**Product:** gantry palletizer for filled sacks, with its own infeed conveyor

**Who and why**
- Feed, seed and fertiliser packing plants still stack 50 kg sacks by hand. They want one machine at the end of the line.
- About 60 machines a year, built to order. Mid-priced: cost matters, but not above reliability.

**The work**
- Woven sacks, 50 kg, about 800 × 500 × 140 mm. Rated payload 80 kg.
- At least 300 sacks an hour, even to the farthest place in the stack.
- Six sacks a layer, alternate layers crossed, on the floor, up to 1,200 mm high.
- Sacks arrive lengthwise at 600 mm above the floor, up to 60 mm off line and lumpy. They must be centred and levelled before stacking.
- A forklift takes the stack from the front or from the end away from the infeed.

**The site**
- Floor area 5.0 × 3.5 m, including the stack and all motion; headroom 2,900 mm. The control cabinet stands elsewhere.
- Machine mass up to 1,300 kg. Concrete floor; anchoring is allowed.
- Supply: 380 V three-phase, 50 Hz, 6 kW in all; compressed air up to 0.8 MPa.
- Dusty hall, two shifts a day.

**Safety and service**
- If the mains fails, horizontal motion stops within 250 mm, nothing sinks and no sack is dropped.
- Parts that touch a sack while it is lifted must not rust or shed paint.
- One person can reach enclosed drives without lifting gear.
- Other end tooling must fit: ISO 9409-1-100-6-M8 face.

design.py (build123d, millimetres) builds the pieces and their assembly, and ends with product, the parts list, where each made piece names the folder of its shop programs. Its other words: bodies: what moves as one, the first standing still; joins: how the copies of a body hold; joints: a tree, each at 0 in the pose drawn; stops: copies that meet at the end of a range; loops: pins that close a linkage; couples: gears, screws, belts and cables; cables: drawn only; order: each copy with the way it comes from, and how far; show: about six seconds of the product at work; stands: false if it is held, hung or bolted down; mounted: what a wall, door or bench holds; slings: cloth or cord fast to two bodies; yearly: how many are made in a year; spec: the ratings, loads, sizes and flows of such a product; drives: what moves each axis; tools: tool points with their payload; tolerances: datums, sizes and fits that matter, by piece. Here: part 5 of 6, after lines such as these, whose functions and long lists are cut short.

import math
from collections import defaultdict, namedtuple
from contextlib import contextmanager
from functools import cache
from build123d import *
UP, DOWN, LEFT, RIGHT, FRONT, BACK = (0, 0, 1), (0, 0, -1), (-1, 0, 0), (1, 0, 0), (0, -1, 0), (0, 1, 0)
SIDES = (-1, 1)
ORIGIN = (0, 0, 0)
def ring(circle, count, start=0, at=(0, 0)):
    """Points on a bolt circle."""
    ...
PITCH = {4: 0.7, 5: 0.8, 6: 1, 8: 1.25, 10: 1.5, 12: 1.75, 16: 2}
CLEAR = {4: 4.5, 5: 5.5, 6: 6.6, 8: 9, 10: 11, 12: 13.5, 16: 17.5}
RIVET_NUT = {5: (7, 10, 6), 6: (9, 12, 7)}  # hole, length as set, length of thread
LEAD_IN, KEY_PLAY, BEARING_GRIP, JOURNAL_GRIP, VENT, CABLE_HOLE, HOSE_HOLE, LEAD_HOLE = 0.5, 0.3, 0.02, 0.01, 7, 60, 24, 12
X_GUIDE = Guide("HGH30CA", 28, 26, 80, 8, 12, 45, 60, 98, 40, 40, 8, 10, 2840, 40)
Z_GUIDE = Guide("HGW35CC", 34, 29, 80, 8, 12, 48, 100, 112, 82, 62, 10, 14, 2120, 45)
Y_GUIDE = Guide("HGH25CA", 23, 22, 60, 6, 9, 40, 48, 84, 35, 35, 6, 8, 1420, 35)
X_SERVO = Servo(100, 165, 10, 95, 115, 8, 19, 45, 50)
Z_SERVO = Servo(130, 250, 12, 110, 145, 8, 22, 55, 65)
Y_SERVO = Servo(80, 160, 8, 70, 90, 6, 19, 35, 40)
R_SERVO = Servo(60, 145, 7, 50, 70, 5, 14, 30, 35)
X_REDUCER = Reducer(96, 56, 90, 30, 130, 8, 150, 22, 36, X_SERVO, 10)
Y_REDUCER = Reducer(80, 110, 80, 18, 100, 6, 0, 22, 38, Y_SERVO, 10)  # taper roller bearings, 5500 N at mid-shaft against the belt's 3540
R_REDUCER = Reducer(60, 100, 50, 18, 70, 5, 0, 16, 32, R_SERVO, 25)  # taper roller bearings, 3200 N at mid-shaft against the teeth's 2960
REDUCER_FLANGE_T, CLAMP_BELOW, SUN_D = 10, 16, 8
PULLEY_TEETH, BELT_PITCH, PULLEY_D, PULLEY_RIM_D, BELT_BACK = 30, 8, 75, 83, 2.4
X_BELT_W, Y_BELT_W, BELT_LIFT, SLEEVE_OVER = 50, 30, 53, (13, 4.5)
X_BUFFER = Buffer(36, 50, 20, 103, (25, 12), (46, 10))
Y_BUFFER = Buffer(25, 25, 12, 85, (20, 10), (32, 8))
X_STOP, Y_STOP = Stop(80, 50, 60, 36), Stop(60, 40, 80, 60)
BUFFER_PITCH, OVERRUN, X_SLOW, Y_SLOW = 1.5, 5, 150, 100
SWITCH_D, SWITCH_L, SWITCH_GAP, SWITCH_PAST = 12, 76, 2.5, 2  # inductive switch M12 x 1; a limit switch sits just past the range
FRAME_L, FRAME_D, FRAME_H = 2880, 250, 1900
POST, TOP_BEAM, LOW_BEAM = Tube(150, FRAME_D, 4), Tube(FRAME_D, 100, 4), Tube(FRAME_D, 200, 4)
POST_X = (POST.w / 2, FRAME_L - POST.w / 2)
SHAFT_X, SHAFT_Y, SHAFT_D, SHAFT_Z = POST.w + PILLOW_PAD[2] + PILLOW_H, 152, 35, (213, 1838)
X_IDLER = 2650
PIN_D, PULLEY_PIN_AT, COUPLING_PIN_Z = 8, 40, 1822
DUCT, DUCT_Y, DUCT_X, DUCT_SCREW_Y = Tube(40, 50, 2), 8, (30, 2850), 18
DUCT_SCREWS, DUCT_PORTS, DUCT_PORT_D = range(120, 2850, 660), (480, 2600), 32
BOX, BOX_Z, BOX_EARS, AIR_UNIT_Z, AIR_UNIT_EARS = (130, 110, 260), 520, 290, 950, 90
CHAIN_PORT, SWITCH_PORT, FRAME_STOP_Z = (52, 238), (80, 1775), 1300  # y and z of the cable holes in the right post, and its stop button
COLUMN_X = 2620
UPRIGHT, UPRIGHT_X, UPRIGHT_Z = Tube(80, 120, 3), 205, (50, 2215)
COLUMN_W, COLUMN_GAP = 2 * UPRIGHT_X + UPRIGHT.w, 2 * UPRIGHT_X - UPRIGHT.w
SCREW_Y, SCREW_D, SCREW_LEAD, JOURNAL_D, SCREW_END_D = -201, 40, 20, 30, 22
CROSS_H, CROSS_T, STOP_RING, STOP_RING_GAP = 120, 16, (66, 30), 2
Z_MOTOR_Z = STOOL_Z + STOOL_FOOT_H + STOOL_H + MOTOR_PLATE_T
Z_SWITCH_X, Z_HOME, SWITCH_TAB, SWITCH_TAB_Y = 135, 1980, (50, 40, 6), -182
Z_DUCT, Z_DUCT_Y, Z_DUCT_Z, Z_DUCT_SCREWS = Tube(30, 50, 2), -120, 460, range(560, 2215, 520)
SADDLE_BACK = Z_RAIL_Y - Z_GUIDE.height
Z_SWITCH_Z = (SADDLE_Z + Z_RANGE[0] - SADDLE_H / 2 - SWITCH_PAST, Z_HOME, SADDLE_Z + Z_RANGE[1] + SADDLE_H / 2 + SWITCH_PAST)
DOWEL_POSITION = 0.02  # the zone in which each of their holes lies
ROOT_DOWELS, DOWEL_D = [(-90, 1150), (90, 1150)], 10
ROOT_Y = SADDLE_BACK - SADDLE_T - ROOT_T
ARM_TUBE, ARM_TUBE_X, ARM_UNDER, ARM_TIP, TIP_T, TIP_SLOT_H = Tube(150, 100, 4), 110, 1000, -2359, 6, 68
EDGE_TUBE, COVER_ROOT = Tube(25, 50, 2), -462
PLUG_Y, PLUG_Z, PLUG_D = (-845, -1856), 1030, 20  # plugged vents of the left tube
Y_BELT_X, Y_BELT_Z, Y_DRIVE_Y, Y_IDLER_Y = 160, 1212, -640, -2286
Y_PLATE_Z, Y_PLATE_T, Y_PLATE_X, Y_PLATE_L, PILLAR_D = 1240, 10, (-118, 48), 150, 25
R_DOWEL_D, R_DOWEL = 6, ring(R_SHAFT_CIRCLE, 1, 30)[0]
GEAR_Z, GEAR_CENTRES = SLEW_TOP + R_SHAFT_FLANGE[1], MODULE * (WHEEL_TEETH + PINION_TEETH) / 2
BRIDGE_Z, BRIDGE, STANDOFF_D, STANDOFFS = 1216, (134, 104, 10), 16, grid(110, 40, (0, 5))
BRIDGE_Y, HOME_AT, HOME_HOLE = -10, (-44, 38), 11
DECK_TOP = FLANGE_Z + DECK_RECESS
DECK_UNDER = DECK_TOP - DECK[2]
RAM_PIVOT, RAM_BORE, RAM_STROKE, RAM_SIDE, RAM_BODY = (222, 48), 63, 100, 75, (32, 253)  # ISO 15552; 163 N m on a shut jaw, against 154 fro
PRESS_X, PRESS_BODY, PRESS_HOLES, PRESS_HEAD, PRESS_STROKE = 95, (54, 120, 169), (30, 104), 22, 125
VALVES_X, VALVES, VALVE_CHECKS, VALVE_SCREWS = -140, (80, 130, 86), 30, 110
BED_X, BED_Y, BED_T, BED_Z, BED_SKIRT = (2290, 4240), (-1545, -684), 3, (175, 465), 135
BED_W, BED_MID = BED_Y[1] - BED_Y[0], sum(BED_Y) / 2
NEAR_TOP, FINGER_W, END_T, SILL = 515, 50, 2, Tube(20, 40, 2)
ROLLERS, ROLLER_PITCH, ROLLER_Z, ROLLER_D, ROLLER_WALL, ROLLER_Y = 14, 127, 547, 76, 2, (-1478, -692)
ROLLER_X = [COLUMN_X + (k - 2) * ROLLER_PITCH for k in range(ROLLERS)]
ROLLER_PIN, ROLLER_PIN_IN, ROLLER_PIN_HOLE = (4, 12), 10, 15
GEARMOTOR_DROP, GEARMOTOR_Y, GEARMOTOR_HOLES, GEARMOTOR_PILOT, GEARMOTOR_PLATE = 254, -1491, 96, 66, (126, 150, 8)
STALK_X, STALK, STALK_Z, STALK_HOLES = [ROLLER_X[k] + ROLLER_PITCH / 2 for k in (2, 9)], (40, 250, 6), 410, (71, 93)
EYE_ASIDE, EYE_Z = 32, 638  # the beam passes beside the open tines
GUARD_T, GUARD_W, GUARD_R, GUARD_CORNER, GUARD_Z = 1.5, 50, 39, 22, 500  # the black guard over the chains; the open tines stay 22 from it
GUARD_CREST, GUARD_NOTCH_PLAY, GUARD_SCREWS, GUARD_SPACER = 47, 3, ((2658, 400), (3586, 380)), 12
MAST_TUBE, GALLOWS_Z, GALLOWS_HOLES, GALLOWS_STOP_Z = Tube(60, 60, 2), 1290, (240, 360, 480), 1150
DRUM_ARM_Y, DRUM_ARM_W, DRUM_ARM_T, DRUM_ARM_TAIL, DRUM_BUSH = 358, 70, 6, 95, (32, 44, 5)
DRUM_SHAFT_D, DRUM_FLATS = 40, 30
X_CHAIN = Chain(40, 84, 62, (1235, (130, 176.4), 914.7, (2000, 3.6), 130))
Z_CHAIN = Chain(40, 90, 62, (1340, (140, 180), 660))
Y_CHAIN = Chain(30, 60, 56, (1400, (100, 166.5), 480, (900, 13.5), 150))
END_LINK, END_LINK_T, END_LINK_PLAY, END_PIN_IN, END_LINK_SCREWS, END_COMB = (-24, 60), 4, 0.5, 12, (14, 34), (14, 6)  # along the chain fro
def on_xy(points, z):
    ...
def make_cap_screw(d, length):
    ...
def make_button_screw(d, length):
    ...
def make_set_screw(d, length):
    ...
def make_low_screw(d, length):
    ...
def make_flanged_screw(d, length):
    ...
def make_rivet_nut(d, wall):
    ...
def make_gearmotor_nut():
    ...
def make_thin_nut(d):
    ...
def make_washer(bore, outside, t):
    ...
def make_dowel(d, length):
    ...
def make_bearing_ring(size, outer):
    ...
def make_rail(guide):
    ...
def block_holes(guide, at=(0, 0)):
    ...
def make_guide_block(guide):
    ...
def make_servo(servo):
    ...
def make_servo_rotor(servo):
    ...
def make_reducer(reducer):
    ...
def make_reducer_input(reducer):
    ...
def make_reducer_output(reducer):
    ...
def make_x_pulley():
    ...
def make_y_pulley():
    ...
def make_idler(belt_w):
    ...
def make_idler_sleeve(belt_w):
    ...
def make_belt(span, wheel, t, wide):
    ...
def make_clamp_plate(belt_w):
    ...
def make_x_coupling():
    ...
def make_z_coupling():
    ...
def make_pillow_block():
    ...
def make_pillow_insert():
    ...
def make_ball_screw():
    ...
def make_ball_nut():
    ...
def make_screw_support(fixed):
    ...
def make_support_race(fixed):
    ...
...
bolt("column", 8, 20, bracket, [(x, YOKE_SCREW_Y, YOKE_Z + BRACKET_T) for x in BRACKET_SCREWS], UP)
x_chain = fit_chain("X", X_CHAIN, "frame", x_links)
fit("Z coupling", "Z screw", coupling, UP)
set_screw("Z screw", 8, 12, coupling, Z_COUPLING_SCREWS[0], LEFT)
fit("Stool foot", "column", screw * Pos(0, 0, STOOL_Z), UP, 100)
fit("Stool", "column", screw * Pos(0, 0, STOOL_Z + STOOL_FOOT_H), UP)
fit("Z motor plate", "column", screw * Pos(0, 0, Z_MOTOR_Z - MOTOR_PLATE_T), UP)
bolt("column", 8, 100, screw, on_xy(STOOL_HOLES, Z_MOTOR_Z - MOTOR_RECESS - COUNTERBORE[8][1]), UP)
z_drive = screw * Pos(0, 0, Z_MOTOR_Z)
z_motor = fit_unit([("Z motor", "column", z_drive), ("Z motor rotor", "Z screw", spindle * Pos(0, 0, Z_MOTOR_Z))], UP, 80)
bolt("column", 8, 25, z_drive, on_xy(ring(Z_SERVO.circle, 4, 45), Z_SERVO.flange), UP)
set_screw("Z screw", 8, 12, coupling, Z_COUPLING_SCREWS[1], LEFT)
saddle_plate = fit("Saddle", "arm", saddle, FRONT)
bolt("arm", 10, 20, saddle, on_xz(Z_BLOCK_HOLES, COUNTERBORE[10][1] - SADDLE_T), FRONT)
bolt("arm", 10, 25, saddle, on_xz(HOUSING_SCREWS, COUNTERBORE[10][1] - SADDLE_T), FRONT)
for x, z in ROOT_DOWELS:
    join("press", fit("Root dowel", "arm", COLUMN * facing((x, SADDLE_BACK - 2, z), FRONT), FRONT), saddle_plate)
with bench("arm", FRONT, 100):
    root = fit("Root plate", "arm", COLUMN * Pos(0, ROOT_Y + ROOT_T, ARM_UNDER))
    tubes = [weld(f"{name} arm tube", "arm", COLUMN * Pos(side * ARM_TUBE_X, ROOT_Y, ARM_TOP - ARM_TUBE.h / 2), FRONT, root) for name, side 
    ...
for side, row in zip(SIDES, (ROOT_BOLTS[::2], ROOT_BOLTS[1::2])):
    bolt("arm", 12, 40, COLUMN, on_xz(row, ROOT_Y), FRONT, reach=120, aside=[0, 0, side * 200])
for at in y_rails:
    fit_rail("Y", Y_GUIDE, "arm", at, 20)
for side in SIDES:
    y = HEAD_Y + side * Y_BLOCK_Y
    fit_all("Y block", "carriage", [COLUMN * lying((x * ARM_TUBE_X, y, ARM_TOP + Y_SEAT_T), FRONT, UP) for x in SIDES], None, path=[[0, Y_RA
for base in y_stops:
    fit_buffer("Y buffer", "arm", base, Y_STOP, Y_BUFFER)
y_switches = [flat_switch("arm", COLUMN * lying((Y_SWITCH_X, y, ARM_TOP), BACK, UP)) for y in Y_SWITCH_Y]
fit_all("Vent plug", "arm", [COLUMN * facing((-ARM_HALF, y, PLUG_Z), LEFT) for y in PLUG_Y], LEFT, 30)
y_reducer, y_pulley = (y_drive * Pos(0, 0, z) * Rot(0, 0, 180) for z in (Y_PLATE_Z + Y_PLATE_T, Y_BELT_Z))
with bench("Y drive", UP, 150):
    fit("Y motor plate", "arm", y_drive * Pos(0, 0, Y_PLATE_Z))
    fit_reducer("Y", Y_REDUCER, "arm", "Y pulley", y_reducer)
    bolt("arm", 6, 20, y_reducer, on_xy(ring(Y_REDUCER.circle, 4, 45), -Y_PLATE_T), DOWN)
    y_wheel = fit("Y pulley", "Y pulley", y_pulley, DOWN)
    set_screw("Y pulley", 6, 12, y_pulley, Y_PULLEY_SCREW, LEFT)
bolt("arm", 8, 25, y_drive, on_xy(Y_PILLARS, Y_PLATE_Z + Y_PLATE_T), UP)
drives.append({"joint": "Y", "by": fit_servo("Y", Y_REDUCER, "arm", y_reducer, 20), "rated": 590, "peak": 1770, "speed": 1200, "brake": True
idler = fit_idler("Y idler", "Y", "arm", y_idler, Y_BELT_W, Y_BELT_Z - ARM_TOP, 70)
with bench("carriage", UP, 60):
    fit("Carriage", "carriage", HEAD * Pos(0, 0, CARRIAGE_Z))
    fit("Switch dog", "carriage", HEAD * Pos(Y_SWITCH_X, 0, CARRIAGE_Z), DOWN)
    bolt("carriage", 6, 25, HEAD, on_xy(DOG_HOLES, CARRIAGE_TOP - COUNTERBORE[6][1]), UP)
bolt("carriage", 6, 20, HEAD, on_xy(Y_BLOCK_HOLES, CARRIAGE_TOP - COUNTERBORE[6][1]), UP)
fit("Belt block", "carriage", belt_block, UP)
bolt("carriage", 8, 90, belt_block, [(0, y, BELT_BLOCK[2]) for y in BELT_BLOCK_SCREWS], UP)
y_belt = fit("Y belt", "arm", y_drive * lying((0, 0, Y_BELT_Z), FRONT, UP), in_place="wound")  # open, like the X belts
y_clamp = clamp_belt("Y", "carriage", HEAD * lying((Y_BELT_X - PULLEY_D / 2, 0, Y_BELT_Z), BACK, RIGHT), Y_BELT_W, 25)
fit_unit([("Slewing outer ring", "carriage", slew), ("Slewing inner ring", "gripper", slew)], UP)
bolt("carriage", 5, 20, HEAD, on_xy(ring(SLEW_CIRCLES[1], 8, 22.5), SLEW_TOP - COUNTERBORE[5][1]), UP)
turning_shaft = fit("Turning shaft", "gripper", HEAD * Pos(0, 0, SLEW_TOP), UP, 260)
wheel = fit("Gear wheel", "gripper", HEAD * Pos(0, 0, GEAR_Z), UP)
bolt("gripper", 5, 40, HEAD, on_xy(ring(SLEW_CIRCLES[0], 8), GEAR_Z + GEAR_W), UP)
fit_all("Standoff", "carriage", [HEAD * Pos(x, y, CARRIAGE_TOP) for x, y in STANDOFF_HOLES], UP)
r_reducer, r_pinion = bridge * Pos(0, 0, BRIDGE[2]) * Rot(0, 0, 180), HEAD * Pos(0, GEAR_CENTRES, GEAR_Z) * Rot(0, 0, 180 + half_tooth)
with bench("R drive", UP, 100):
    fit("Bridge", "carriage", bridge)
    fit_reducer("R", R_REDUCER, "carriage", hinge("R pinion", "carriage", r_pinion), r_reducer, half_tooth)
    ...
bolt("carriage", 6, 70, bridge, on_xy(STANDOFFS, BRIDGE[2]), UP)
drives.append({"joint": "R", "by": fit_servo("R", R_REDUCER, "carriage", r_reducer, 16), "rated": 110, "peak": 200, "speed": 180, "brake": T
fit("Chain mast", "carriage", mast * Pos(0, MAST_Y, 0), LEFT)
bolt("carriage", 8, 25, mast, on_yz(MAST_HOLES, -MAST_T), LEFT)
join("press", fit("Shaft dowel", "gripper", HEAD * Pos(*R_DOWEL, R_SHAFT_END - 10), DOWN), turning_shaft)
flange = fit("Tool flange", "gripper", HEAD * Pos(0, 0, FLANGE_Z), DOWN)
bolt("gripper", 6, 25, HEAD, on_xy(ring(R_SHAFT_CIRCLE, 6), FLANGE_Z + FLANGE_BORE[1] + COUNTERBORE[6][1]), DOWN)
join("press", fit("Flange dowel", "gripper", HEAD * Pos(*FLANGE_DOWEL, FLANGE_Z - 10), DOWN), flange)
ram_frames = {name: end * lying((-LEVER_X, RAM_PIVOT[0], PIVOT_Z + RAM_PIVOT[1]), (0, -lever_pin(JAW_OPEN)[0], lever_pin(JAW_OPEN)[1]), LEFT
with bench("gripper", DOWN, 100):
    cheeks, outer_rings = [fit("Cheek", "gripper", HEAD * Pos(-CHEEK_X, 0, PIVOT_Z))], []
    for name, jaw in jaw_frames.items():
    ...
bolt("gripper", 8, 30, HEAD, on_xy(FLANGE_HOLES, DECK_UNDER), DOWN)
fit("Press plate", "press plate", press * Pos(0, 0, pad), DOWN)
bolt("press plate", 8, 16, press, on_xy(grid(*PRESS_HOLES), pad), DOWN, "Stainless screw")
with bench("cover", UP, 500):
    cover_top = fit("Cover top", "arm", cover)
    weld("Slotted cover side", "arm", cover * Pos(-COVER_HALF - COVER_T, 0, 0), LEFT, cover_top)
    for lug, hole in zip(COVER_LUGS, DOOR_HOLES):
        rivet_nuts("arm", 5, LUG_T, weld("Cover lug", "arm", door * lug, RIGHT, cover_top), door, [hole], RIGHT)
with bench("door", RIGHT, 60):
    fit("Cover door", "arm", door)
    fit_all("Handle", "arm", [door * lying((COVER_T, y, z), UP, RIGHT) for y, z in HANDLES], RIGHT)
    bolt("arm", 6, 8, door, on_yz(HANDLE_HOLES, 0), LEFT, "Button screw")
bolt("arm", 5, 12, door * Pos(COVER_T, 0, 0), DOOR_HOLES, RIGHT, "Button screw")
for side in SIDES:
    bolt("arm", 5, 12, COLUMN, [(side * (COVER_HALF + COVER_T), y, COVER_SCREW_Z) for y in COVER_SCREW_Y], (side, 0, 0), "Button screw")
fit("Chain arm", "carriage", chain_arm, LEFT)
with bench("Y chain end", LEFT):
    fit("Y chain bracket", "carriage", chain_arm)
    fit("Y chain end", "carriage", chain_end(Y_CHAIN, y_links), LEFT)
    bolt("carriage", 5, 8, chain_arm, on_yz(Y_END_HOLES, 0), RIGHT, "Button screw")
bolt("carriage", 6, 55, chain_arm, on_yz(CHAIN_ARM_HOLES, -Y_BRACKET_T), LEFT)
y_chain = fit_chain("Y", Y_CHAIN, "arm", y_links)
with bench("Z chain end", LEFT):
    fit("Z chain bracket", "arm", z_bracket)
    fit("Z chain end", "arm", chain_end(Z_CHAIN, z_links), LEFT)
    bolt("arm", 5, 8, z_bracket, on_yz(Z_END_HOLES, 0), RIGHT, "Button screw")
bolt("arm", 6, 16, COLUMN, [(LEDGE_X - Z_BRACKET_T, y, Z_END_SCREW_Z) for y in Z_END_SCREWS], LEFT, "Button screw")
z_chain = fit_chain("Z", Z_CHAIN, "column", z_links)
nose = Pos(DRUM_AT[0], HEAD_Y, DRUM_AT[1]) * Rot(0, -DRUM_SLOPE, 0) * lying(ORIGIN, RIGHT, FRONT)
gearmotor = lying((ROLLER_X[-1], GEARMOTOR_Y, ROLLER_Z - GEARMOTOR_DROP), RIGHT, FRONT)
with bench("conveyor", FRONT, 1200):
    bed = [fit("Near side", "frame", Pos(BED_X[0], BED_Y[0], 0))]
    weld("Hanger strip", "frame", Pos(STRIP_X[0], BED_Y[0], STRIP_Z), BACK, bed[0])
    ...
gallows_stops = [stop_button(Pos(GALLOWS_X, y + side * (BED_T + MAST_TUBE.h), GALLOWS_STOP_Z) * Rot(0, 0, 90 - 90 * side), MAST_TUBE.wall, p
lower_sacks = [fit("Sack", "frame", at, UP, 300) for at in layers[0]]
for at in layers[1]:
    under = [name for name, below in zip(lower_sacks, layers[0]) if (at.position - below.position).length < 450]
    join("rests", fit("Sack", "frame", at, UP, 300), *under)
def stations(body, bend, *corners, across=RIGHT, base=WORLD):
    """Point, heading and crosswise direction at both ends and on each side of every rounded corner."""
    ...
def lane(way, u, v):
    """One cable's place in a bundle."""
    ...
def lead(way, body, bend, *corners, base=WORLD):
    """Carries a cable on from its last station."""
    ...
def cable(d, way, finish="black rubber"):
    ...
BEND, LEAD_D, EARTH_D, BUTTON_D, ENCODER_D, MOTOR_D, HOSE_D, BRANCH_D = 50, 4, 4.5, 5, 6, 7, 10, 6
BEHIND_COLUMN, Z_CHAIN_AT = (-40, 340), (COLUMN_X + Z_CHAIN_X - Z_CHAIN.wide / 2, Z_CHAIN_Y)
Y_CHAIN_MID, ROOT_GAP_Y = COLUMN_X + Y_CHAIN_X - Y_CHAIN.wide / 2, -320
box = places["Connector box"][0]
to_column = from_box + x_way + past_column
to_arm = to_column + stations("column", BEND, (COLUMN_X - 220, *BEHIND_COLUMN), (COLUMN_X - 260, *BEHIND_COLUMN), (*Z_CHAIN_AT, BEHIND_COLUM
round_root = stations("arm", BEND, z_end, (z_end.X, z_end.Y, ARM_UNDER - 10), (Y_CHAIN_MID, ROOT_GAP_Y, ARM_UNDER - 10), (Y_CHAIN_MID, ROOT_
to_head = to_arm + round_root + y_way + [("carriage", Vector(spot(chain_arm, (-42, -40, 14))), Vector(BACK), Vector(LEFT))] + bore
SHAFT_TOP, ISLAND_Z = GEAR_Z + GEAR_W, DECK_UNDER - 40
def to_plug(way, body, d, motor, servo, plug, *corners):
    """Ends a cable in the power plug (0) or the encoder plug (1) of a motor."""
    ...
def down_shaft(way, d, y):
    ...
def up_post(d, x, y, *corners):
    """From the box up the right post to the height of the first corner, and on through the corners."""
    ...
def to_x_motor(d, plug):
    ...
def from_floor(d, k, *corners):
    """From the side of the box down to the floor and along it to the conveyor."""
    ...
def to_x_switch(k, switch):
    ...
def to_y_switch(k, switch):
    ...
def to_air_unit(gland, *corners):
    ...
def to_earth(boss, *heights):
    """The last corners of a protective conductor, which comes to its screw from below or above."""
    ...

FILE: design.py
def to_ram(name, d, along, x, y):
    """From an end of the valve island, through a window of the deck, to the top of a jaw cylinder."""
    port, z = spot(HEAD.inverse() * ram_frames[name], (along, RAM_SIDE / 2 + d / 2, 0)), DECK_UNDER - 14
    turn = [(math.copysign(170, port[0]), y, z)] if name == "rear" else []
    rise = (turn[0][0] if turn else x, y, DECK_TOP + 32)
    way = stations("gripper", 3.6 * d, (x, math.copysign(VALVES[1] / 2, y), z), (x, y, z), *turn, rise, (0.8 * port[0], port[1], rise[2] - 4), port, base=HEAD)
    return cable(d, way[:-1] + [(f"{name} barrel", *way[-1][1:])])


r_motor, y_motor = r_reducer * Pos(0, 0, R_REDUCER.length), y_reducer * Pos(0, 0, Y_REDUCER.length)
duct_x, hose_port = COLUMN_X - COLUMN_W / 2 - Z_DUCT.w / 2 - 3, (POST_X[1], FRAME_D + 70, HOSE_PORT_Z)
from_air = stations("frame", 36, (POST_X[1] + DUMP_VALVE[0], FRAME_D + 40, AIR_UNIT_Z), (POST_X[1] - 160, FRAME_D + 40, AIR_UNIT_Z), (POST_X[1] - 160, *hose_port[1:]), hose_port,
                    (POST_X[1], CHAIN_PORT[0], hose_port[2]), (POST_X[1], CHAIN_PORT[0], BOX_Z))
beside_gallows = (GALLOWS_X - MAST_TUBE.w / 2 - 5, BED_Y[1] + 44)
z_switch_y, under_bed, in_posts = SADDLE_BACK + SWITCH_GAP + SWITCH_L, BED_SKIRT - 25, [y - side * 45 for (_, y, _), side in zip(gallows_stops, SIDES)]

# Supply rails, all from the cabinet through the three keyed plugs of the connector box:
#   380 V three-phase, 16 A, from the isolator, main breaker and contactor, with a breaker for each drive; 24 V, 10 A, from the power supply, fused 2 A a branch.
#   Air comes at 0.8 MPa; the regulator is set to 0.6.
# X motor: 1.5 kW drive with braking resistor, 16 A peak; 4 x 1.5 mm2 with a pair for the brake (24 V, 0.8 A) and encoder cable, up the right post and along the top duct.
# Z motor: 2.3 kW drive with braking resistor, 24 A peak; 4 x 2.5 mm2 with a pair for the brake (24 V, 1 A) and encoder cable, X chain and column duct.
# Y motor: 750 W drive, 8 A peak; 4 x 0.75 mm2 with a pair for the brake (24 V, 0.5 A) and encoder cable, X and Z chains. R motor: 400 W drive, 8 A peak; the same cables, brake 24 V, 0.4 A, all three chains.
# Each brake is spring-applied, and is fed through its drive's brake relay and the safety relay's delayed contacts.
#   An axis that passes a slow-down switch outward above 0.85 m/s, or reaches a limit switch, is braked at peak force.
# Valve island: six 24 V outputs and six reed switch inputs on one 18-core cable, beside the 10 mm hose through all chains and the hollow shaft.
#   Its valves have two solenoids and stay where they are without current.
# Gearmotor and drum motor: a 0.75 kW inverter each, 4 x 1 mm2 along the floor; the drum motor's is tied up the far post and along its arm.
# Three stop buttons (4 x 0.5 mm2 each), gate switch and light curtain: two-channel safety relay in the cabinet, stop category 1.
#   At once it calls the quick stop of every drive (X stands in 0.2 s and 113, Y in 61), and drops the inverters' contactor, the valves' 24 V and the dump valve (24 V, 0.2 A).
#   After 0.3 s it drops safe torque off of all drives and the four brakes; a mains failure drops them at once. Without air the end locks keep shut jaws shut, and the check blocks trap the air of all three cylinders.
cables = [
    to_x_motor(9, 0),
    to_x_motor(ENCODER_D, 1),
    *[to_x_switch(k, at) for k, at in enumerate(x_switches)],
    up_post(BUTTON_D, 16, 0, frame_stop),
    to_air_unit(TOP_GLANDS[0], (sum(DUMP_VALVE) / 2, 40, -120), (sum(DUMP_VALVE) / 2, 40, -75)),
    to_air_unit(TOP_GLANDS[1], (0, 90, -50), (0, 90, -25)),
    *[to_plug(lane(to_column, u, 0), "column", d, z_drive, Z_SERVO, plug, (duct_x, BEHIND_COLUMN[0], BEHIND_COLUMN[1] + 20), (duct_x, y, BEHIND_COLUMN[1] + 20), (duct_x, y, UPRIGHT_Z[1] + 28),
              (COLUMN_X + 150 + 14 * plug, y, UPRIGHT_Z[1] + 28), (COLUMN_X + 154 + 14 * plug, SCREW_Y + 40, Z_MOTOR_Z + 60))
      for plug, (d, u, y) in enumerate(((HOSE_D, 18, Z_DUCT_Y - 10), (ENCODER_D, -18, Z_DUCT_Y + 10)))],
    *[cable(LEAD_D, lead(lane(to_column[:-2], 11 * k - 11, 15), "column", 16, *[(COLUMN_X + Z_SWITCH_X, y, level) for y, level in turns], (COLUMN_X + Z_SWITCH_X, z_switch_y, z)))
      for k, z in enumerate(Z_SWITCH_Z)
      for turns in [[(-105 - 6 * k, Z_SWITCH_Z[0] + 60), *([(-105 - 6 * k, z - 165), (z_switch_y + 16, z - 130), (z_switch_y + 16, z)] if k else [(-105, z)])]]],
    *[to_plug(lane(to_arm + round_root[:4], u, -8), "arm", d, y_motor, Y_SERVO, plug, (Y_CHAIN_MID + u, ROOT_GAP_Y, Y_PLATE_Z + 20 + u), (COLUMN_X - 60 + u, ROOT_GAP_Y - 10, Y_PLATE_Z + 20 + u),
              (COLUMN_X - 60 + u, COVER_ROOT + 50, Y_BELT_Z), (COLUMN_X - 60 + u, Y_DRIVE_Y, Y_BELT_Z), (COLUMN_X - 60 + u, Y_DRIVE_Y, Y_PLATE_Z + 160))
      for plug, (d, u) in enumerate(((MOTOR_D, 4.5), (ENCODER_D, -4.5)))],
    *[to_y_switch(k, at) for k, at in enumerate(y_switches)],
    *[to_plug(lane(to_head, u, 0), "carriage", d, r_motor, R_SERVO, plug) for plug, (d, u) in enumerate(((MOTOR_D, 9), (ENCODER_D, -9)))],
    cable(LEAD_D, lead(lane(to_head, -4.5, 8), "carriage", 16, (*HOME_AT, SHAFT_TOP + SWITCH_L + 50), (*HOME_AT, SHAFT_TOP + SWITCH_L + 2), base=HEAD)),
    down_shaft(lane(to_head, 4.5, 8), MOTOR_D, 6),
    down_shaft(from_air + to_head[3:], HOSE_D, -4),
    *[to_ram(name, d, along, VALVES_X + x, y) for name, turn, start in (("front", 1, -30), ("rear", -1, 10))
      for d, along, x, y in ((BRANCH_D, RAM_PORTS[0], start, turn * 130), (BRANCH_D, RAM_PORTS[1], start, -turn * 112), (3, RAM_PORTS[0] + 30, start + 12, turn * 112))],
    *[cable(d, stations("gripper", 3 * d, (VALVES_X + VALVES[0] / 2, y, DECK_UNDER - 12), (-30, y, DECK_UNDER - 12), (20, y, z), (PRESS_X - PRESS_BODY[0] / 2, y, z), base=HEAD))
      for d, y, z in ((BRANCH_D, -45, DECK_UNDER - 22), (BRANCH_D, -30, DECK_UNDER - 145), (3, 40, DECK_UNDER - 30))],
    *[cable(5, from_floor(5, k, (x - 130, BED_MID, 2.5), (x - 130, BED_MID - 120, BED_SKIRT - 8), (x - 130, BED_Y[0] - 30, BED_SKIRT - 8), (x, BED_Y[0] - 30, NEAR_TOP - 40),
                          (x, BED_Y[0] - 105, EYE_Z - 50), (x, BED_Y[0] - 105, EYE_Z), (x, BED_Y[0] - 2 - SWITCH_L, EYE_Z))) for k, stalk in enumerate(STALK_X) for x in [stalk + EYE_ASIDE]],
    cable(9, from_floor(9, 2, (ROLLER_X[-1] - 150, BED_MID + 60, 4.5), (ROLLER_X[-1] - 150, GEARMOTOR_Y + 250, spot(gearmotor)[2] + 80), (ROLLER_X[-1] - 40, GEARMOTOR_Y + 250, spot(gearmotor)[2] + 80))),
    cable(9, lead(from_floor(9, 3, (ROLLER_X[-1], BED_Y[1] + 44, 4.5), (*beside_gallows, 4.5), (*beside_gallows, DRUM_PIVOT[1] - 180)), "press arm", 30,
                  *[(x, y, -DRUM_ARM_Y - z) for x, y, z in ((440, -90, 62), (370, -90, 62), (290, -41, 4), (110, -41, 4), (48, -75, -12), (0, -75, -12), (0, -DRUM_SHAFT_D / 2, -12))], base=nose)),
    cable(BUTTON_D, from_floor(BUTTON_D, 5, (GALLOWS_X, BED_MID, 2.5), (GALLOWS_X, BED_MID - 200, under_bed), (GALLOWS_X, in_posts[0], under_bed), (GALLOWS_X, in_posts[0], GALLOWS_STOP_Z), gallows_stops[0])),
    cable(BUTTON_D, from_floor(BUTTON_D, 6, (ROLLER_X[-2], in_posts[1] + 30, 2.5), (GALLOWS_X, in_posts[1] + 30, 2.5), (GALLOWS_X, in_posts[1], under_bed), (GALLOWS_X, in_posts[1], GALLOWS_STOP_Z), gallows_stops[1])),
    cable(EARTH_D, stations("frame", 16, *[spot(box * Pos(0, 0, -BOX_GLAND[1] - z), LOW_GLAND) for z in (0, 14)], *to_earth(frame_earth, 24, 6))),
    cable(EARTH_D, lead(lane(to_column[:-2], 18, 10), "column", 16, *to_earth(column_earth, -40, -6))),
    cable(EARTH_D, lead(lane(to_arm + round_root[:1], -18, 9), "arm", 16, *to_earth(arm_earth, -40, -6))),
    cable(EARTH_D, from_floor(EARTH_D, 4, (FRAME_L + 128, BED_Y[1] - 220, 80), *to_earth(bed_earth, -60, -6))),
]

if __name__ == "__main__":
    assembly = Compound(children=[
        *[at * make_foot_plate() for at in places["Foot plate"]],  # Foot plate
        *[at * make_left_post() for at in places["Left post"]],  # Left post
        *[at * make_bottom_beam() for at in places["Bottom beam"]],  # Bottom beam
        *[at * make_nut_bar() for at in places["Nut bar"]],  # Nut bar
        *[at * make_right_post() for at in places["Right post"]],  # Right post
        *[at * make_middle_post() for at in places["Middle post"]],  # Middle post
        *[at * make_top_beam() for at in places["Top beam"]],  # Top beam
        *[at * make_beam_cap() for at in places["Beam cap"]],  # Beam cap
        *[at * make_upper_gusset() for at in places["Foot gusset"]],  # Foot gusset
        *[at * make_x_seat() for at in places["X seat"]],  # X seat
        *[at * make_fascia() for at in places["Fascia"]],  # Fascia
        *[at * make_pillow_pad() for at in places["Pillow pad"]],  # Pillow pad
        *[at * make_reducer_seat() for at in places["Reducer seat"]],  # Reducer seat
        *[at * make_jack_lug() for at in places["Jack lug"]],  # Jack lug
        *[at * make_x_stop() for at in places["X stop"]],  # X stop
        *[at * make_earth_boss() for at in places["Earth boss"]],  # Earth boss
        *[at * make_grommet(CABLE_HOLE, POST.wall) for at in places["Grommet"]],  # Grommet
        *[at * make_grommet(HOSE_HOLE, POST.wall) for at in places["Hose grommet"]],  # Hose grommet
        *[at * make_buffer(X_BUFFER) for at in places["Buffer"]],  # Buffer
        *[at * make_buffer_nut(X_BUFFER) for at in places["Buffer nut"]],  # Buffer nut
        *[at * make_flat_switch() for at in places["Flat switch"]],  # Flat switch
        *[at * make_grommet(LEAD_HOLE, POST.wall) for at in places["Lead grommet grip 4"]],  # Lead grommet grip 4
        *[at * make_grommet(LEAD_HOLE, MAST_TUBE.wall) for at in places["Lead grommet grip 2"]],  # Lead grommet grip 2
        *[at * make_stop_box() for at in places["Stop box"]],  # Stop box
        *[at * make_stop_button() for at in places["Stop button"]],  # Stop button
        *[at * make_switch() for at in places["Inductive switch"]],  # Inductive switch
        *[at * make_thin_nut(SWITCH_D) for at in places["Switch nut"]],  # Switch nut
        *[at * make_rail(X_GUIDE) for at in places["X rail"]],  # X rail
        *[at * make_guide_block(X_GUIDE) for at in places["X block"]],  # X block
        *[at * make_pillow_block() for at in places["Pillow block"]],  # Pillow block
        *[at * make_pillow_insert() for at in places["Pillow insert"]],  # Pillow insert
        *[at * make_washer(13, 24, 2.5) for at in places["Pillow washer"]],  # Pillow washer
        *[at * make_x_pulley() for at in places["X pulley"]],  # X pulley
        *[at * make_x_shaft() for at in places["X shaft"]],  # X shaft
        *[at * make_x_coupling() for at in places["X coupling"]],  # X coupling
        *[at * make_dowel(PIN_D, 60) for at in places["Cross pin"]],  # Cross pin
        *[at * make_reducer(X_REDUCER) for at in places["X reducer"]],  # X reducer
        *[at * make_reducer_output(X_REDUCER) for at in places["X reducer output"]],  # X reducer output
        *[at * make_reducer_input(X_REDUCER) for at in places["X reducer input"]],  # X reducer input
        *[at * make_servo(X_SERVO) for at in places["X motor"]],  # X motor
        *[at * make_servo_rotor(X_SERVO) for at in places["X motor rotor"]],  # X motor rotor
        *[at * make_tension_bar() for at in places["Tension bar"]],  # Tension bar
        *[at * make_thin_nut(6) for at in places["Jack nut"]],  # Jack nut
        *[at * make_idler(X_BELT_W) for at in places["X idler"]],  # X idler
        *[at * make_idler_sleeve(X_BELT_W) for at in places["X idler sleeve"]],  # X idler sleeve
        *[at * make_belt(X_IDLER - SHAFT_X, PULLEY_D, BELT_BACK, X_BELT_W) for at in places["X belt"]],  # X belt
        *[at * make_rivet_nut(6, 4) for at in places["Rivet nut M6 grip 4"]],  # Rivet nut M6 grip 4
        *[at * make_x_tray() for at in places["X tray"]],  # X tray
        *[at * make_top_duct() for at in places["Top duct"]],  # Top duct
        *[at * make_grommet(DUCT_PORT_D, DUCT.wall) for at in places["Duct grommet"]],  # Duct grommet
        *[at * make_duct_plug() for at in places["Duct plug"]],  # Duct plug
        *[at * make_connector_box() for at in places["Connector box"]],  # Connector box
        *[at * make_air_unit() for at in places["Air unit"]],  # Air unit
        *[at * make_lower_carriage_plate() for at in places["Lower carriage plate"]],  # Lower carriage plate
        *[at * make_left_upright() for at in places["Left upright"]],  # Left upright
        *[at * make_right_upright() for at in places["Right upright"]],  # Right upright

        *[at * make_upper_carriage_plate() for at in places["Upper carriage plate"]],  # Upper carriage plate
        *[at * make_lower_cross_plate() for at in places["Lower cross plate"]],  # Lower cross plate
        *[at * make_upper_cross_plate() for at in places["Upper cross plate"]],  # Upper cross plate
        *[at * make_yoke_lug() for at in places["Yoke lug"]],  # Yoke lug
        *[at * make_top_plate() for at in places["Top plate"]],  # Top plate
        *[at * make_stool_pad() for at in places["Stool pad"]],  # Stool pad
        *[at * make_z_seat() for at in places["Z seat"]],  # Z seat
        *[at * make_switch_tab() for at in places["Switch tab"]],  # Switch tab
        *[at * make_z_tray() for at in places["Z tray"]],  # Z tray
        *[at * make_earth_boss() for at in places["Axis earth boss"]],  # Axis earth boss
        *[at * make_rivet_nut(6, 3) for at in places["Rivet nut M6 grip 3"]],  # Rivet nut M6 grip 3
        *[at * make_rivet_nut(6, 2) for at in places["Rivet nut M6 grip 2"]],  # Rivet nut M6 grip 2
        *[at * make_rivet_nut(5, 3) for at in places["Rivet nut M5 grip 3"]],  # Rivet nut M5 grip 3
        *[at * make_column_duct() for at in places["Column duct"]],  # Column duct
        *[at * make_rail(Z_GUIDE) for at in places["Z rail"]],  # Z rail
        *[at * make_guide_block(Z_GUIDE) for at in places["Z block"]],  # Z block
        *[at * make_ball_screw() for at in places["Ball screw"]],  # Ball screw
        *[at * make_ball_nut() for at in places["Ball nut"]],  # Ball nut
        *[at * make_nut_housing() for at in places["Nut housing"]],  # Nut housing
        *[at * make_dowel(DOWEL_D, 24) for at in places["Housing dowel"]],  # Housing dowel
        *[at * make_washer(SCREW_D - 1, *STOP_RING) for at in places["Stop ring"]],  # Stop ring
        *[at * make_screw_support(False) for at in places["Floating support"]],  # Floating support
        *[at * make_support_race(False) for at in places["Floating support race"]],  # Floating support race
        *[at * make_screw_support(True) for at in places["Fixed support"]],  # Fixed support
        *[at * make_support_race(True) for at in places["Fixed support race"]],  # Fixed support race
        *[at * make_screw_locknut() for at in places["Screw lock nut"]],  # Screw lock nut
        *[at * make_belt_arm() for at in places["Belt arm"]],  # Belt arm
        *[at * make_belt_plate() for at in places["Belt plate"]],  # Belt plate
        *[at * make_washer(10.5, 20, 2) for at in places["Belt arm washer"]],  # Belt arm washer
        *[at * make_clamp_plate(X_BELT_W) for at in places["X clamp plate"]],  # X clamp plate
        *[at * make_striker() for at in places["Striker"]],  # Striker
        *[at * make_drag_chain(X_CHAIN) for at in places["X chain"]],  # X chain
        *[at * make_end_link(X_CHAIN) for at in places["X chain end"]],  # X chain end
        *[at * make_x_chain_bracket() for at in places["X chain bracket"]],  # X chain bracket
        *[at * make_z_coupling() for at in places["Z coupling"]],  # Z coupling
        *[at * make_stool_foot() for at in places["Stool foot"]],  # Stool foot
        *[at * make_stool() for at in places["Stool"]],  # Stool
        *[at * make_z_motor_plate() for at in places["Z motor plate"]],  # Z motor plate
        *[at * make_servo(Z_SERVO) for at in places["Z motor"]],  # Z motor
        *[at * make_servo_rotor(Z_SERVO) for at in places["Z motor rotor"]],  # Z motor rotor
        *[at * make_saddle() for at in places["Saddle"]],  # Saddle
        *[at * make_dowel(DOWEL_D, 36) for at in places["Root dowel"]],  # Root dowel
        *[at * make_root_plate() for at in places["Root plate"]],  # Root plate
        *[at * make_left_arm_tube() for at in places["Left arm tube"]],  # Left arm tube
        *[at * make_right_arm_tube() for at in places["Right arm tube"]],  # Right arm tube
        *[at * make_upper_gusset() for at in places["Upper gusset"]],  # Upper gusset
        *[at * make_lower_gusset() for at in places["Lower gusset"]],  # Lower gusset
        *[at * make_edge_tube() for at in places["Edge tube"]],  # Edge tube
        *[at * make_y_seat() for at in places["Y seat"]],  # Y seat
        *[at * make_nut_bar() for at in places["Arm nut bar"]],  # Arm nut bar
        *[at * make_tip_plate() for at in places["Tip plate"]],  # Tip plate
        *[at * make_ledge() for at in places["Ledge"]],  # Ledge
        *[at * make_drive_pillar() for at in places["Drive pillar"]],  # Drive pillar
        *[at * make_jack_lug() for at in places["Arm jack lug"]],  # Arm jack lug
        *[at * make_y_stop() for at in places["Y stop"]],  # Y stop
        *[at * make_rivet_nut(5, 2) for at in places["Rivet nut M5 grip 2"]],  # Rivet nut M5 grip 2
        *[at * make_rail(Y_GUIDE) for at in places["Y rail"]],  # Y rail
        *[at * make_guide_block(Y_GUIDE) for at in places["Y block"]],  # Y block
        *[at * make_buffer(Y_BUFFER) for at in places["Y buffer"]],  # Y buffer
        *[at * make_buffer_nut(Y_BUFFER) for at in places["Y buffer nut"]],  # Y buffer nut
        *[at * make_vent_plug() for at in places["Vent plug"]],  # Vent plug
        *[at * make_y_motor_plate() for at in places["Y motor plate"]],  # Y motor plate
        *[at * make_reducer(Y_REDUCER) for at in places["Y reducer"]],  # Y reducer
        *[at * make_reducer_output(Y_REDUCER) for at in places["Y reducer output"]],  # Y reducer output
        *[at * make_reducer_input(Y_REDUCER) for at in places["Y reducer input"]],  # Y reducer input
        *[at * make_y_pulley() for at in places["Y pulley"]],  # Y pulley
        *[at * make_servo(Y_SERVO) for at in places["Y motor"]],  # Y motor
        *[at * make_servo_rotor(Y_SERVO) for at in places["Y motor rotor"]],  # Y motor rotor
        *[at * make_idler_foot() for at in places["Idler foot"]],  # Idler foot
        *[at * make_idler_post() for at in places["Idler post"]],  # Idler post
        *[at * make_idler(Y_BELT_W) for at in places["Y idler"]],  # Y idler
        *[at * make_idler_sleeve(Y_BELT_W) for at in places["Y idler sleeve"]],  # Y idler sleeve
        *[at * make_carriage() for at in places["Carriage"]],  # Carriage
        *[at * make_switch_dog() for at in places["Switch dog"]],  # Switch dog
        *[at * make_belt_block() for at in places["Belt block"]],  # Belt block
        *[at * make_belt(Y_DRIVE_Y - Y_IDLER_Y, PULLEY_D, BELT_BACK, Y_BELT_W) for at in places["Y belt"]],  # Y belt
        *[at * make_clamp_plate(Y_BELT_W) for at in places["Y clamp plate"]],  # Y clamp plate
        *[at * make_slew_ring(True) for at in places["Slewing outer ring"]],  # Slewing outer ring
        *[at * make_slew_ring(False) for at in places["Slewing inner ring"]],  # Slewing inner ring
        *[at * make_turning_shaft() for at in places["Turning shaft"]],  # Turning shaft
        *[at * make_gear_wheel() for at in places["Gear wheel"]],  # Gear wheel
        *[at * make_standoff() for at in places["Standoff"]],  # Standoff
        *[at * make_bridge() for at in places["Bridge"]],  # Bridge
        *[at * make_reducer(R_REDUCER) for at in places["R reducer"]],  # R reducer
        *[at * make_reducer_output(R_REDUCER) for at in places["R reducer output"]],  # R reducer output
        *[at * make_reducer_input(R_REDUCER) for at in places["R reducer input"]],  # R reducer input
        *[at * make_pinion() for at in places["Pinion"]],  # Pinion
        *[at * make_servo(R_SERVO) for at in places["R motor"]],  # R motor
        *[at * make_servo_rotor(R_SERVO) for at in places["R motor rotor"]],  # R motor rotor
        *[at * make_chain_mast() for at in places["Chain mast"]],  # Chain mast
        *[at * make_dowel(R_DOWEL_D, 20) for at in places["Shaft dowel"]],  # Shaft dowel
        *[at * make_tool_flange() for at in places["Tool flange"]],  # Tool flange
        *[at * make_dowel(PIN_D, 24) for at in places["Flange dowel"]],  # Flange dowel
        *[at * make_cheek() for at in places["Cheek"]],  # Cheek
        *[at * make_jaw_shaft() for at in places["Jaw shaft"]],  # Jaw shaft
        *[at * make_jaw_arm() for at in places["Jaw arm"]],  # Jaw arm
        *[at * make_jaw_plate() for at in places["Jaw plate"]],  # Jaw plate
        *[at * make_tine() for at in places["Tine"]],  # Tine
        *[at * make_bearing_ring("6005", False) for at in places["Bearing 6005 inner ring"]],  # Bearing 6005 inner ring
        *[at * make_bearing_ring("6005", True) for at in places["Bearing 6005 outer ring"]],  # Bearing 6005 outer ring
        *[at * make_gripper_deck() for at in places["Gripper deck"]],  # Gripper deck
        *[at * make_lever() for at in places["Lever"]],  # Lever
        *[at * make_washer(9, 28, 3) for at in places["Lever washer"]],  # Lever washer
        *[at * make_jaw_cylinder() for at in places["Jaw cylinder"]],  # Jaw cylinder
        *[at * make_jaw_piston() for at in places["Jaw piston"]],  # Jaw piston
        *[at * make_pivot_sleeve() for at in places["Pivot sleeve"]],  # Pivot sleeve
        *[at * make_washer(10.5, 20, 2) for at in places["Pivot washer"]],  # Pivot washer
        *[at * make_clevis_pin() for at in places["Clevis pin"]],  # Clevis pin
        *[at * make_pin_clip() for at in places["Pin clip"]],  # Pin clip
        *[at * make_press_cylinder() for at in places["Press cylinder"]],  # Press cylinder
        *[at * make_press_piston() for at in places["Press piston"]],  # Press piston
        *[at * make_valve_island() for at in places["Valve island"]],  # Valve island
        *[at * make_press_plate() for at in places["Press plate"]],  # Press plate
        *[at * make_cover_top() for at in places["Cover top"]],  # Cover top
        *[at * make_slotted_cover_side() for at in places["Slotted cover side"]],  # Slotted cover side
        *[at * make_cover_lug() for at in places["Cover lug"]],  # Cover lug
        *[at * make_cover_door() for at in places["Cover door"]],  # Cover door
        *[at * make_handle() for at in places["Handle"]],  # Handle
        *[at * make_chain_arm() for at in places["Chain arm"]],  # Chain arm
        *[at * make_drag_chain(Y_CHAIN) for at in places["Y chain"]],  # Y chain
        *[at * make_end_link(Y_CHAIN) for at in places["Y chain end"]],  # Y chain end
        *[at * make_y_chain_bracket() for at in places["Y chain bracket"]],  # Y chain bracket
        *[at * make_drag_chain(Z_CHAIN) for at in places["Z chain"]],  # Z chain
        *[at * make_end_link(Z_CHAIN) for at in places["Z chain end"]],  # Z chain end
        *[at * make_z_chain_bracket() for at in places["Z chain bracket"]],  # Z chain bracket
        *[at * make_near_side() for at in places["Near side"]],  # Near side
        *[at * make_hanger_strip() for at in places["Hanger strip"]],  # Hanger strip
        *[at * make_end_plate() for at in places["End plate"]],  # End plate
        *[at * make_infeed_plate() for at in places["Infeed plate"]],  # Infeed plate
        *[at * make_notched_side() for at in places["Notched side"]],  # Notched side
        *[at * make_leg() for at in places["Leg"]],  # Leg
        *[at * make_leg_cap() for at in places["Leg cap"]],  # Leg cap
        *[at * make_tie() for at in places["Tie"]],  # Tie
        *[at * make_gearmotor_plate() for at in places["Gearmotor plate"]],  # Gearmotor plate
        *[at * make_sill() for at in places["Sill"]],  # Sill
        *[at * make_gallows_post() for at in places["Gallows post"]],  # Gallows post
        *[at * make_drum_pad() for at in places["Drum pad"]],  # Drum pad
        *[at * make_drum_lug() for at in places["Drum lug"]],  # Drum lug
        *[at * make_far_guide_bracket() for at in places["Far guide bracket"]],  # Far guide bracket
        *[at * make_gallows_bar() for at in places["Gallows bar"]],  # Gallows bar
        *[at * make_levelling_foot() for at in places["Levelling foot"]],  # Levelling foot
        *[at * make_thin_nut(16) for at in places["Foot nut"]],  # Foot nut
        *[at * make_gearmotor() for at in places["Gearmotor"]],  # Gearmotor
        *[at * make_gearmotor_shaft() for at in places["Gearmotor shaft"]],  # Gearmotor shaft
        *[at * make_motor_sprocket() for at in places["Motor sprocket"]],  # Motor sprocket
        *[at * make_gearmotor_nut() for at in places["Gearmotor nut"]],  # Gearmotor nut
        *[at * make_roller_hanger() for at in places["Roller hanger"]],  # Roller hanger
        *[at * make_roller_axle() for at in places["Roller axle"]],  # Roller axle
        *[at * make_bearing_ring("6002", False) for at in places["Bearing 6002 inner ring"]],  # Bearing 6002 inner ring
        *[at * make_bearing_ring("6002", True) for at in places["Bearing 6002 outer ring"]],  # Bearing 6002 outer ring
        *[at * make_sprocket_head() for at in places["Sprocket head"]],  # Sprocket head
        *[at * make_roller_tube() for at in places["Roller tube"]],  # Roller tube
        *[at * make_roller_cap() for at in places["Roller cap"]],  # Roller cap
        *[at * make_washer(2.4, *ROLLER_PIN) for at in places["Spring pin"]],  # Spring pin
        *[at * make_roller_chain(GEARMOTOR_DROP) for at in places["Drive chain"]],  # Drive chain
        *[at * make_roller_chain(ROLLER_PITCH) for at in places["Roller chain"]],  # Roller chain
        *[at * make_chain_guard() for at in places["Chain guard"]],  # Chain guard
        *[at * make_guard_front() for at in places["Guard front"]],  # Guard front
        *[at * make_guard_comb() for at in places["Guard comb"]],  # Guard comb
        *[at * make_rivet_nut(6, 1.5) for at in places["Rivet nut M6 grip 1.5"]],  # Rivet nut M6 grip 1.5
        *[at * make_washer(CLEAR[6], GUARD_SPACER, GUARD_W) for at in places["Guard spacer"]],  # Guard spacer
        *[at * make_side_guide() for at in places["Side guide"]],  # Side guide
        *[at * make_near_guide_bracket() for at in places["Near guide bracket"]],  # Near guide bracket
        *[at * make_photocell_stalk() for at in places["Photocell stalk"]],  # Photocell stalk
        *[at * make_switch() for at in places["Photocell"]],  # Photocell
        *[at * make_drum_arm() for at in places["Drum arm"]],  # Drum arm
        *[at * make_drum_bush() for at in places["Drum bush"]],  # Drum bush
        *[at * make_thin_nut(8) for at in places["Drum nut"]],  # Drum nut
        *[at * make_drum_axle() for at in places["Drum axle"]],  # Drum axle
        *[at * make_bearing_ring("6205", False) for at in places["Bearing 6205 inner ring"]],  # Bearing 6205 inner ring
        *[at * make_bearing_ring("6205", True) for at in places["Bearing 6205 outer ring"]],  # Bearing 6205 outer ring
        *[at * make_drum_disc() for at in places["Drum disc"]],  # Drum disc
        *[at * make_drum_tube() for at in places["Drum tube"]],  # Drum tube
        *[at * make_drum_motor() for at in places["Drum motor"]],  # Drum motor
        *[at * make_drum_motor_shaft() for at in places["Drum motor shaft"]],  # Drum motor shaft
        *[at * make_pressing_belt() for at in places["Pressing belt"]],  # Pressing belt
        *[at * make_washer(13.5, 44, 4) for at in places["Drum washer"]],  # Drum washer
        *[at * make_sack() for at in places["Sack"]],  # Sack
        *[at * make_button_screw(6, 16) for at in places["Blackened screw M6x16"]],  # Blackened screw M6x16
        *[at * make_button_screw(4, 12) for at in places["Button screw M4x12"]],  # Button screw M4x12
        *[at * make_button_screw(5, 8) for at in places["Button screw M5x8"]],  # Button screw M5x8
        *[at * make_button_screw(5, 12) for at in places["Button screw M5x12"]],  # Button screw M5x12
        *[at * make_button_screw(6, 8) for at in places["Button screw M6x8"]],  # Button screw M6x8
        *[at * make_button_screw(6, 16) for at in places["Button screw M6x16"]],  # Button screw M6x16
        *[at * make_button_screw(8, 16) for at in places["Button screw M8x16"]],  # Button screw M8x16
        *[at * make_button_screw(8, 16) for at in places["Stainless screw M8x16"]],  # Stainless screw M8x16
        *[at * make_button_screw(8, 20) for at in places["Button screw M8x20"]],  # Button screw M8x20
        *[at * make_button_screw(10, 30) for at in places["Button screw M10x30"]],  # Button screw M10x30
        *[at * make_button_screw(10, 35) for at in places["Button screw M10x35"]],  # Button screw M10x35
        *[at * make_cap_screw(5, 10) for at in places["Screw M5x10"]],  # Screw M5x10
        *[at * make_cap_screw(5, 16) for at in places["Screw M5x16"]],  # Screw M5x16
        *[at * make_cap_screw(5, 20) for at in places["Screw M5x20"]],  # Screw M5x20
        *[at * make_cap_screw(5, 40) for at in places["Screw M5x40"]],  # Screw M5x40
        *[at * make_cap_screw(6, 16) for at in places["Screw M6x16"]],  # Screw M6x16
        *[at * make_cap_screw(6, 20) for at in places["Screw M6x20"]],  # Screw M6x20
        *[at * make_cap_screw(6, 25) for at in places["Screw M6x25"]],  # Screw M6x25
        *[at * make_cap_screw(6, 35) for at in places["Screw M6x35"]],  # Screw M6x35
        *[at * make_cap_screw(6, 45) for at in places["Screw M6x45"]],  # Screw M6x45
        *[at * make_cap_screw(6, 55) for at in places["Screw M6x55"]],  # Screw M6x55
        *[at * make_cap_screw(6, 65) for at in places["Screw M6x65"]],  # Screw M6x65
        *[at * make_cap_screw(6, 70) for at in places["Screw M6x70"]],  # Screw M6x70
        *[at * make_cap_screw(8, 20) for at in places["Screw M8x20"]],  # Screw M8x20
        *[at * make_cap_screw(8, 25) for at in places["Screw M8x25"]],  # Screw M8x25
        *[at * make_cap_screw(8, 30) for at in places["Screw M8x30"]],  # Screw M8x30
        *[at * make_cap_screw(8, 90) for at in places["Screw M8x90"]],  # Screw M8x90
        *[at * make_cap_screw(8, 100) for at in places["Screw M8x100"]],  # Screw M8x100
        *[at * make_cap_screw(10, 20) for at in places["Screw M10x20"]],  # Screw M10x20
        *[at * make_cap_screw(10, 25) for at in places["Screw M10x25"]],  # Screw M10x25
        *[at * make_cap_screw(10, 35) for at in places["Screw M10x35"]],  # Screw M10x35
        *[at * make_cap_screw(10, 80) for at in places["Screw M10x80"]],  # Screw M10x80
        *[at * make_cap_screw(12, 25) for at in places["Screw M12x25"]],  # Screw M12x25
        *[at * make_cap_screw(12, 35) for at in places["Screw M12x35"]],  # Screw M12x35
        *[at * make_cap_screw(12, 40) for at in places["Screw M12x40"]],  # Screw M12x40
        *[at * make_cap_screw(12, 70) for at in places["Screw M12x70"]],  # Screw M12x70
        *[at * make_cap_screw(12, 80) for at in places["Screw M12x80"]],  # Screw M12x80
        *[at * make_set_screw(5, 6) for at in places["Set screw M5x6"]],  # Set screw M5x6
        *[at * make_set_screw(5, 8) for at in places["Set screw M5x8"]],  # Set screw M5x8
        *[at * make_set_screw(6, 12) for at in places["Set screw M6x12"]],  # Set screw M6x12
        *[at * make_set_screw(6, 40) for at in places["Set screw M6x40"]],  # Set screw M6x40
        *[at * make_set_screw(8, 6) for at in places["Set screw M8x6"]],  # Set screw M8x6
        *[at * make_set_screw(8, 12) for at in places["Set screw M8x12"]],  # Set screw M8x12
        *[at * make_set_screw(8, 16) for at in places["Set screw M8x16"]],  # Set screw M8x16
        *[at * make_set_screw(8, 50) for at in places["Set screw M8x50"]],  # Set screw M8x50
        *[at * make_low_screw(4, 8) for at in places["Low screw M4x8"]],  # Low screw M4x8
        *[at * make_flanged_screw(4, 8) for at in places["Flanged screw M4x8"]],  # Flanged screw M4x8
    ])

STEEL, STAINLESS, ALUMINIUM = "mild steel S235", "stainless steel 304", "aluminium 6061-T6"
WHITE, ORANGE, ZINC, BLACKENED, ANODISED = "#e9edf0 paint", "#fca403 paint", "zinc steel", "blackened steel", "aluminium"


def bought(words, material, grams, finish=None, threads=(), **more):
    return {"bought": words, "material": material, "grams": grams, "finish": finish or material, **({"threads": list(threads)} if threads else {}), **more}


def threads(d, points, way, length, male=False, pitch=None):
    return [{"male": male, "d": d, "pitch": pitch or PITCH[d], "from": list(p), "to": list(Vector(p) + Vector(way) * length)} for p in points]


def guide_set(axis, guide, rail_grams, block_grams):
    words = f"linear guide {guide.name}, rail {guide.length} long"
    return {f"{axis} rail": bought(words, "steel", rail_grams, "#4a4c4e paint" if axis == "X" else "steel"),
            f"{axis} block": bought(words, "steel", block_grams, threads=threads(guide.block_screw, on_xy(block_holes(guide), guide.height), DOWN, guide.thread))}


def servo_set(axis, words, stator_grams, rotor_grams):
    words = f"AC servo motor {words}, absolute encoder"
    return {f"{axis} motor": bought(words, "aluminium", stator_grams, "black paint"), f"{axis} motor rotor": bought(words, "steel", rotor_grams)}

def reducer_set(axis, reducer, bearings, case_grams, output_grams, input_grams):
    words, servo = f"planetary reducer {reducer.body}, {reducer.ratio}:1, 3 arcmin, {bearings}", reducer.servo
    tapped = threads(servo.screw, on_xy(ring(servo.circle, 4, 45), reducer.length), DOWN, 2 * servo.screw + 3)
    if not reducer.flange:
        tapped += threads(reducer.screw, on_xy(ring(reducer.circle, 4, 45), 0), UP, 2 * reducer.screw + 3)
    clamp = threads(5, [(-servo.shaft / 2, 0, reducer.length - CLAMP_BELOW)], LEFT, 8.5)
    return {f"{axis} reducer": bought(words, "steel", case_grams, ANODISED, tapped), f"{axis} reducer output": bought(words, "steel", output_grams),
            f"{axis} reducer input": bought(words, "steel", input_grams, threads=clamp)}


def belt_set(axis, belt_w, belt_grams, idler_grams, clamp_grams):
    idler = f"timing idler HTD 8M, {PULLEY_TEETH} teeth, for a {belt_w} belt, with two bearings"
    return {f"{axis} belt": bought(f"timing belt HTD 8M-{belt_w}, polyurethane on steel cords, cut to length", "TPU", belt_grams, "white rubber"),
            f"{axis} idler": bought(idler, "aluminium", idler_grams), f"{axis} idler sleeve": bought(idler, "steel", idler_grams),
            f"{axis} clamp plate": bought(f"belt clamp plate HTD 8M-{belt_w}", "aluminium", clamp_grams)}


def chain_set(axis, chain, grams, end_grams, end_finish):
    words = f"drag chain {chain.high} x {chain.wide} with pinned end link and cable comb"
    tapped = [hole for points, way in zip(end_link_holes(chain), (FRONT, UP, DOWN)) for hole in threads(5, points, way, END_LINK_T)]
    return {f"{axis} chain": bought(words, "PA6-GF30", grams, "black plastic", flexible=True),  # stiff links that hinge
            f"{axis} chain end": bought(words, "steel", end_grams, end_finish, tapped)}


def buffer_set(piece, buffer, joules, grams, nut_grams):
    size = f"M{buffer.thread} x {BUFFER_PITCH}"
    body = threads(buffer.thread, [(0, 0, -buffer.tail)], UP, buffer.tail + buffer.proud, True, BUFFER_PITCH)
    return {piece: bought(f"hydraulic shock absorber {size}, stroke {buffer.stroke}, {joules} J", "steel", grams, BLACKENED, body),
            f"{piece} nut": bought(f"lock nut {size}", "steel", nut_grams, BLACKENED, threads(buffer.thread, [ORIGIN], UP, buffer.nut[1], pitch=BUFFER_PITCH))}


def rivet_nut(d, wall):
    _, length, thread = RIVET_NUT[d]
    return {f"Rivet nut M{d} grip {wall}": bought(f"rivet nut M{d}, thin head, for a {wall} wall", "steel", 2 * d - 8, ZINC, threads(d, [(0, 0, -length)], UP, thread), set=True)}


def fasteners():
    """All but the screws of covers, ducts and trays go in with medium thread locker."""
    standards = {"Screw": "ISO4762", "Button screw": "ISO7380", "Blackened screw": "ISO7380", "Set screw": "ISO4026"}
    sizes = [name.rpartition(" ")[::2] for name in places]
    return {f"{kind} {size}": {"bought": f"{standards[kind]} {size}", **({"finish": BLACKENED} if kind != "Button screw" else {})} for kind, size in sizes if kind in standards}


PILLOW, BALL_SCREW, SLEWING = "pillow block UCP207", "rolled ball screw 40 x 20, ends machined, with flanged nut that has a wiper at each end", "crossed roller bearing RU85"
FIXED, FLOATING = "screw support BK30, paired angular contact bearings", "screw support BF30, ball bearing"
RAM = f"air cylinder ISO 15552 {RAM_BORE} x {RAM_STROKE}, 10 bar, with end lock, rear eye MP4, clevis and two reed switches"
GUIDED_RAM = f"guided air cylinder 40 x {PRESS_STROKE}, 10 bar, with two reed switches"
STOP_BUTTON = "emergency stop button 40, latching, two break contacts, in its box"
GEARMOTOR, DRUM_MOTOR = "geared motor 380 V 370 W, 140 rpm", "drum motor 219, 380 V 250 W, 48 rpm"

FINE_THREADS = {  # the holes that the switches, buffers and plugs screw into
    "X stop": threads(X_BUFFER.thread, [(0, 0, X_STOP.axis)], LEFT, X_STOP.long, pitch=BUFFER_PITCH),
    "Y stop": threads(Y_BUFFER.thread, [(0, 0, Y_STOP.axis)], LEFT, Y_STOP.long, pitch=BUFFER_PITCH),
    "Switch tab": threads(SWITCH_D, [ORIGIN], BACK, SWITCH_TAB[2], pitch=1),
    "Left arm tube": threads(PLUG_D, [(-ARM_TUBE.w / 2, y - ROOT_Y, PLUG_Z - ARM_UNDER - ARM_TUBE.h / 2) for y in PLUG_Y], RIGHT, ARM_TUBE.wall, pitch=1.5),
    "Bridge": threads(SWITCH_D, [(HOME_AT[0], HOME_AT[1] - GEAR_CENTRES, 0)], UP, BRIDGE[2], pitch=1),
    "Photocell stalk": threads(SWITCH_D, [(EYE_ASIDE, 0, EYE_Z - STALK_Z)], FRONT, STALK[2], pitch=1),
}


def dowel_pair(face, holes_at):
    """Two H7 holes whose distance is held close, from the face that the piece seats on."""
    return {"general": "ISO 2768-mK", "datums": [face, holes_at[0]], "features": [{"at": at, "size": "H7", "position": DOWEL_POSITION} for at in holes_at]}


def made(material, finish, *names):
    return {name: {"folder": name.lower().replace(" ", "_"), "material": material, "finish": finish, **({"threads": FINE_THREADS[name]} if name in FINE_THREADS else {})} for name in names}


product = {
    "name": "Coordinate bag palletizer",
    "yearly": 60,
    "pieces": {
        **made(STEEL, WHITE, "Foot plate", "Left post", "Right post", "Middle post", "Bottom beam", "Top beam", "Beam cap", "X seat", "Fascia",
               "Pillow pad", "Reducer seat", "Nut bar", "Jack lug", "X stop", "Earth boss", "Near side", "Hanger strip", "Notched side", "End plate", "Infeed plate", "Leg", "Leg cap", "Tie", "Gearmotor plate", "Sill",
               "Gallows post", "Gallows bar", "Drum pad", "Drum arm", "Drum lug", "Photocell stalk", "Near guide bracket", "Far guide bracket"),
        **made(STEEL, ORANGE, "X tray", "Lower carriage plate", "Upper carriage plate", "Left upright", "Right upright", "Lower cross plate", "Upper cross plate", "Yoke lug", "Top plate",
               "Stool pad", "Z seat", "Switch tab", "Z tray", "X chain bracket", "Belt arm", "Belt plate", "Striker", "Root plate", "Left arm tube", "Right arm tube",
               "Upper gusset", "Lower gusset", "Edge tube", "Y seat", "Tip plate", "Ledge", "Drive pillar", "Y stop", "Cover top", "Slotted cover side", "Cover lug", "Cover door", "Z chain bracket"),
        **made(ALUMINIUM, ORANGE, "Saddle"),
        "Foot gusset": made(STEEL, WHITE, "Upper gusset")["Upper gusset"],
        "Arm nut bar": made(STEEL, ORANGE, "Nut bar")["Nut bar"],
        "Arm jack lug": made(STEEL, ORANGE, "Jack lug")["Jack lug"],
        "Axis earth boss": made(STEEL, ORANGE, "Earth boss")["Earth boss"],
        **made(STEEL, ZINC, "Tension bar", "Idler foot", "Idler post", "Switch dog", "Y motor plate", "Roller tube", "Drum tube"),
        **made(STEEL, BLACKENED, "Nut housing", "Z motor plate", "Stool foot"),
        **made(STEEL, "#55575a paint", "Roller hanger"),
        **made(STEEL, "black paint", "Chain guard", "Guard front", "Guard comb"),
        **made("steel C45", "steel", "X shaft", "Turning shaft", "Pivot sleeve"),
        **made("alloy steel 42CrMo4", "steel", "Gear wheel", "Pinion"),
        **made("free-cutting steel 11SMnPb30", ZINC, "Roller axle", "Drum axle"),
        **made(ALUMINIUM, ANODISED, "Stool", "Carriage", "Standoff", "Bridge", "Belt block", "Chain mast", "Chain arm", "Y chain bracket", "Gripper deck", "Cheek", "Side guide"),
        **made(ALUMINIUM, "black anodised aluminium", "Tool flange", "Drum disc"),
        **made("aluminium 6063-T6", ANODISED, "Top duct"),
        **made(STAINLESS, "stainless steel", "Jaw shaft", "Jaw arm", "Jaw plate", "Tine", "Lever", "Press plate"),
        **made("acetal (POM)", "black plastic", "Roller cap", "Drum bush"),
        **guide_set("X", X_GUIDE, 12700, 880), **guide_set("Z", Z_GUIDE, 13400, 1560), **guide_set("Y", Y_GUIDE, 4560, 510),
        **servo_set("X", "380 V 1.5 kW, 3000 rpm, 4.8 Nm, brake 24 V 8 Nm", 4300, 1600), **servo_set("Z", "380 V 2.3 kW, 1500 rpm, 15 Nm, brake 24 V 20 Nm", 9000, 3800),
        **servo_set("Y", "380 V 750 W, 3000 rpm, 2.4 Nm, brake 24 V 3.2 Nm", 2500, 850), **servo_set("R", "380 V 400 W, 3000 rpm, 1.27 Nm, medium inertia, brake 24 V 1.5 Nm", 1250, 620),
        **reducer_set("X", X_REDUCER, "ball bearings", 3000, 550, 210),
        **reducer_set("Y", Y_REDUCER, "taper roller bearings for 5500 N radial", 2400, 600, 160), **reducer_set("R", R_REDUCER, "taper roller bearings for 3200 N radial", 1300, 300, 110),
        **belt_set("X", X_BELT_W, 1100, 420, 150), **belt_set("Y", Y_BELT_W, 450, 270, 110),
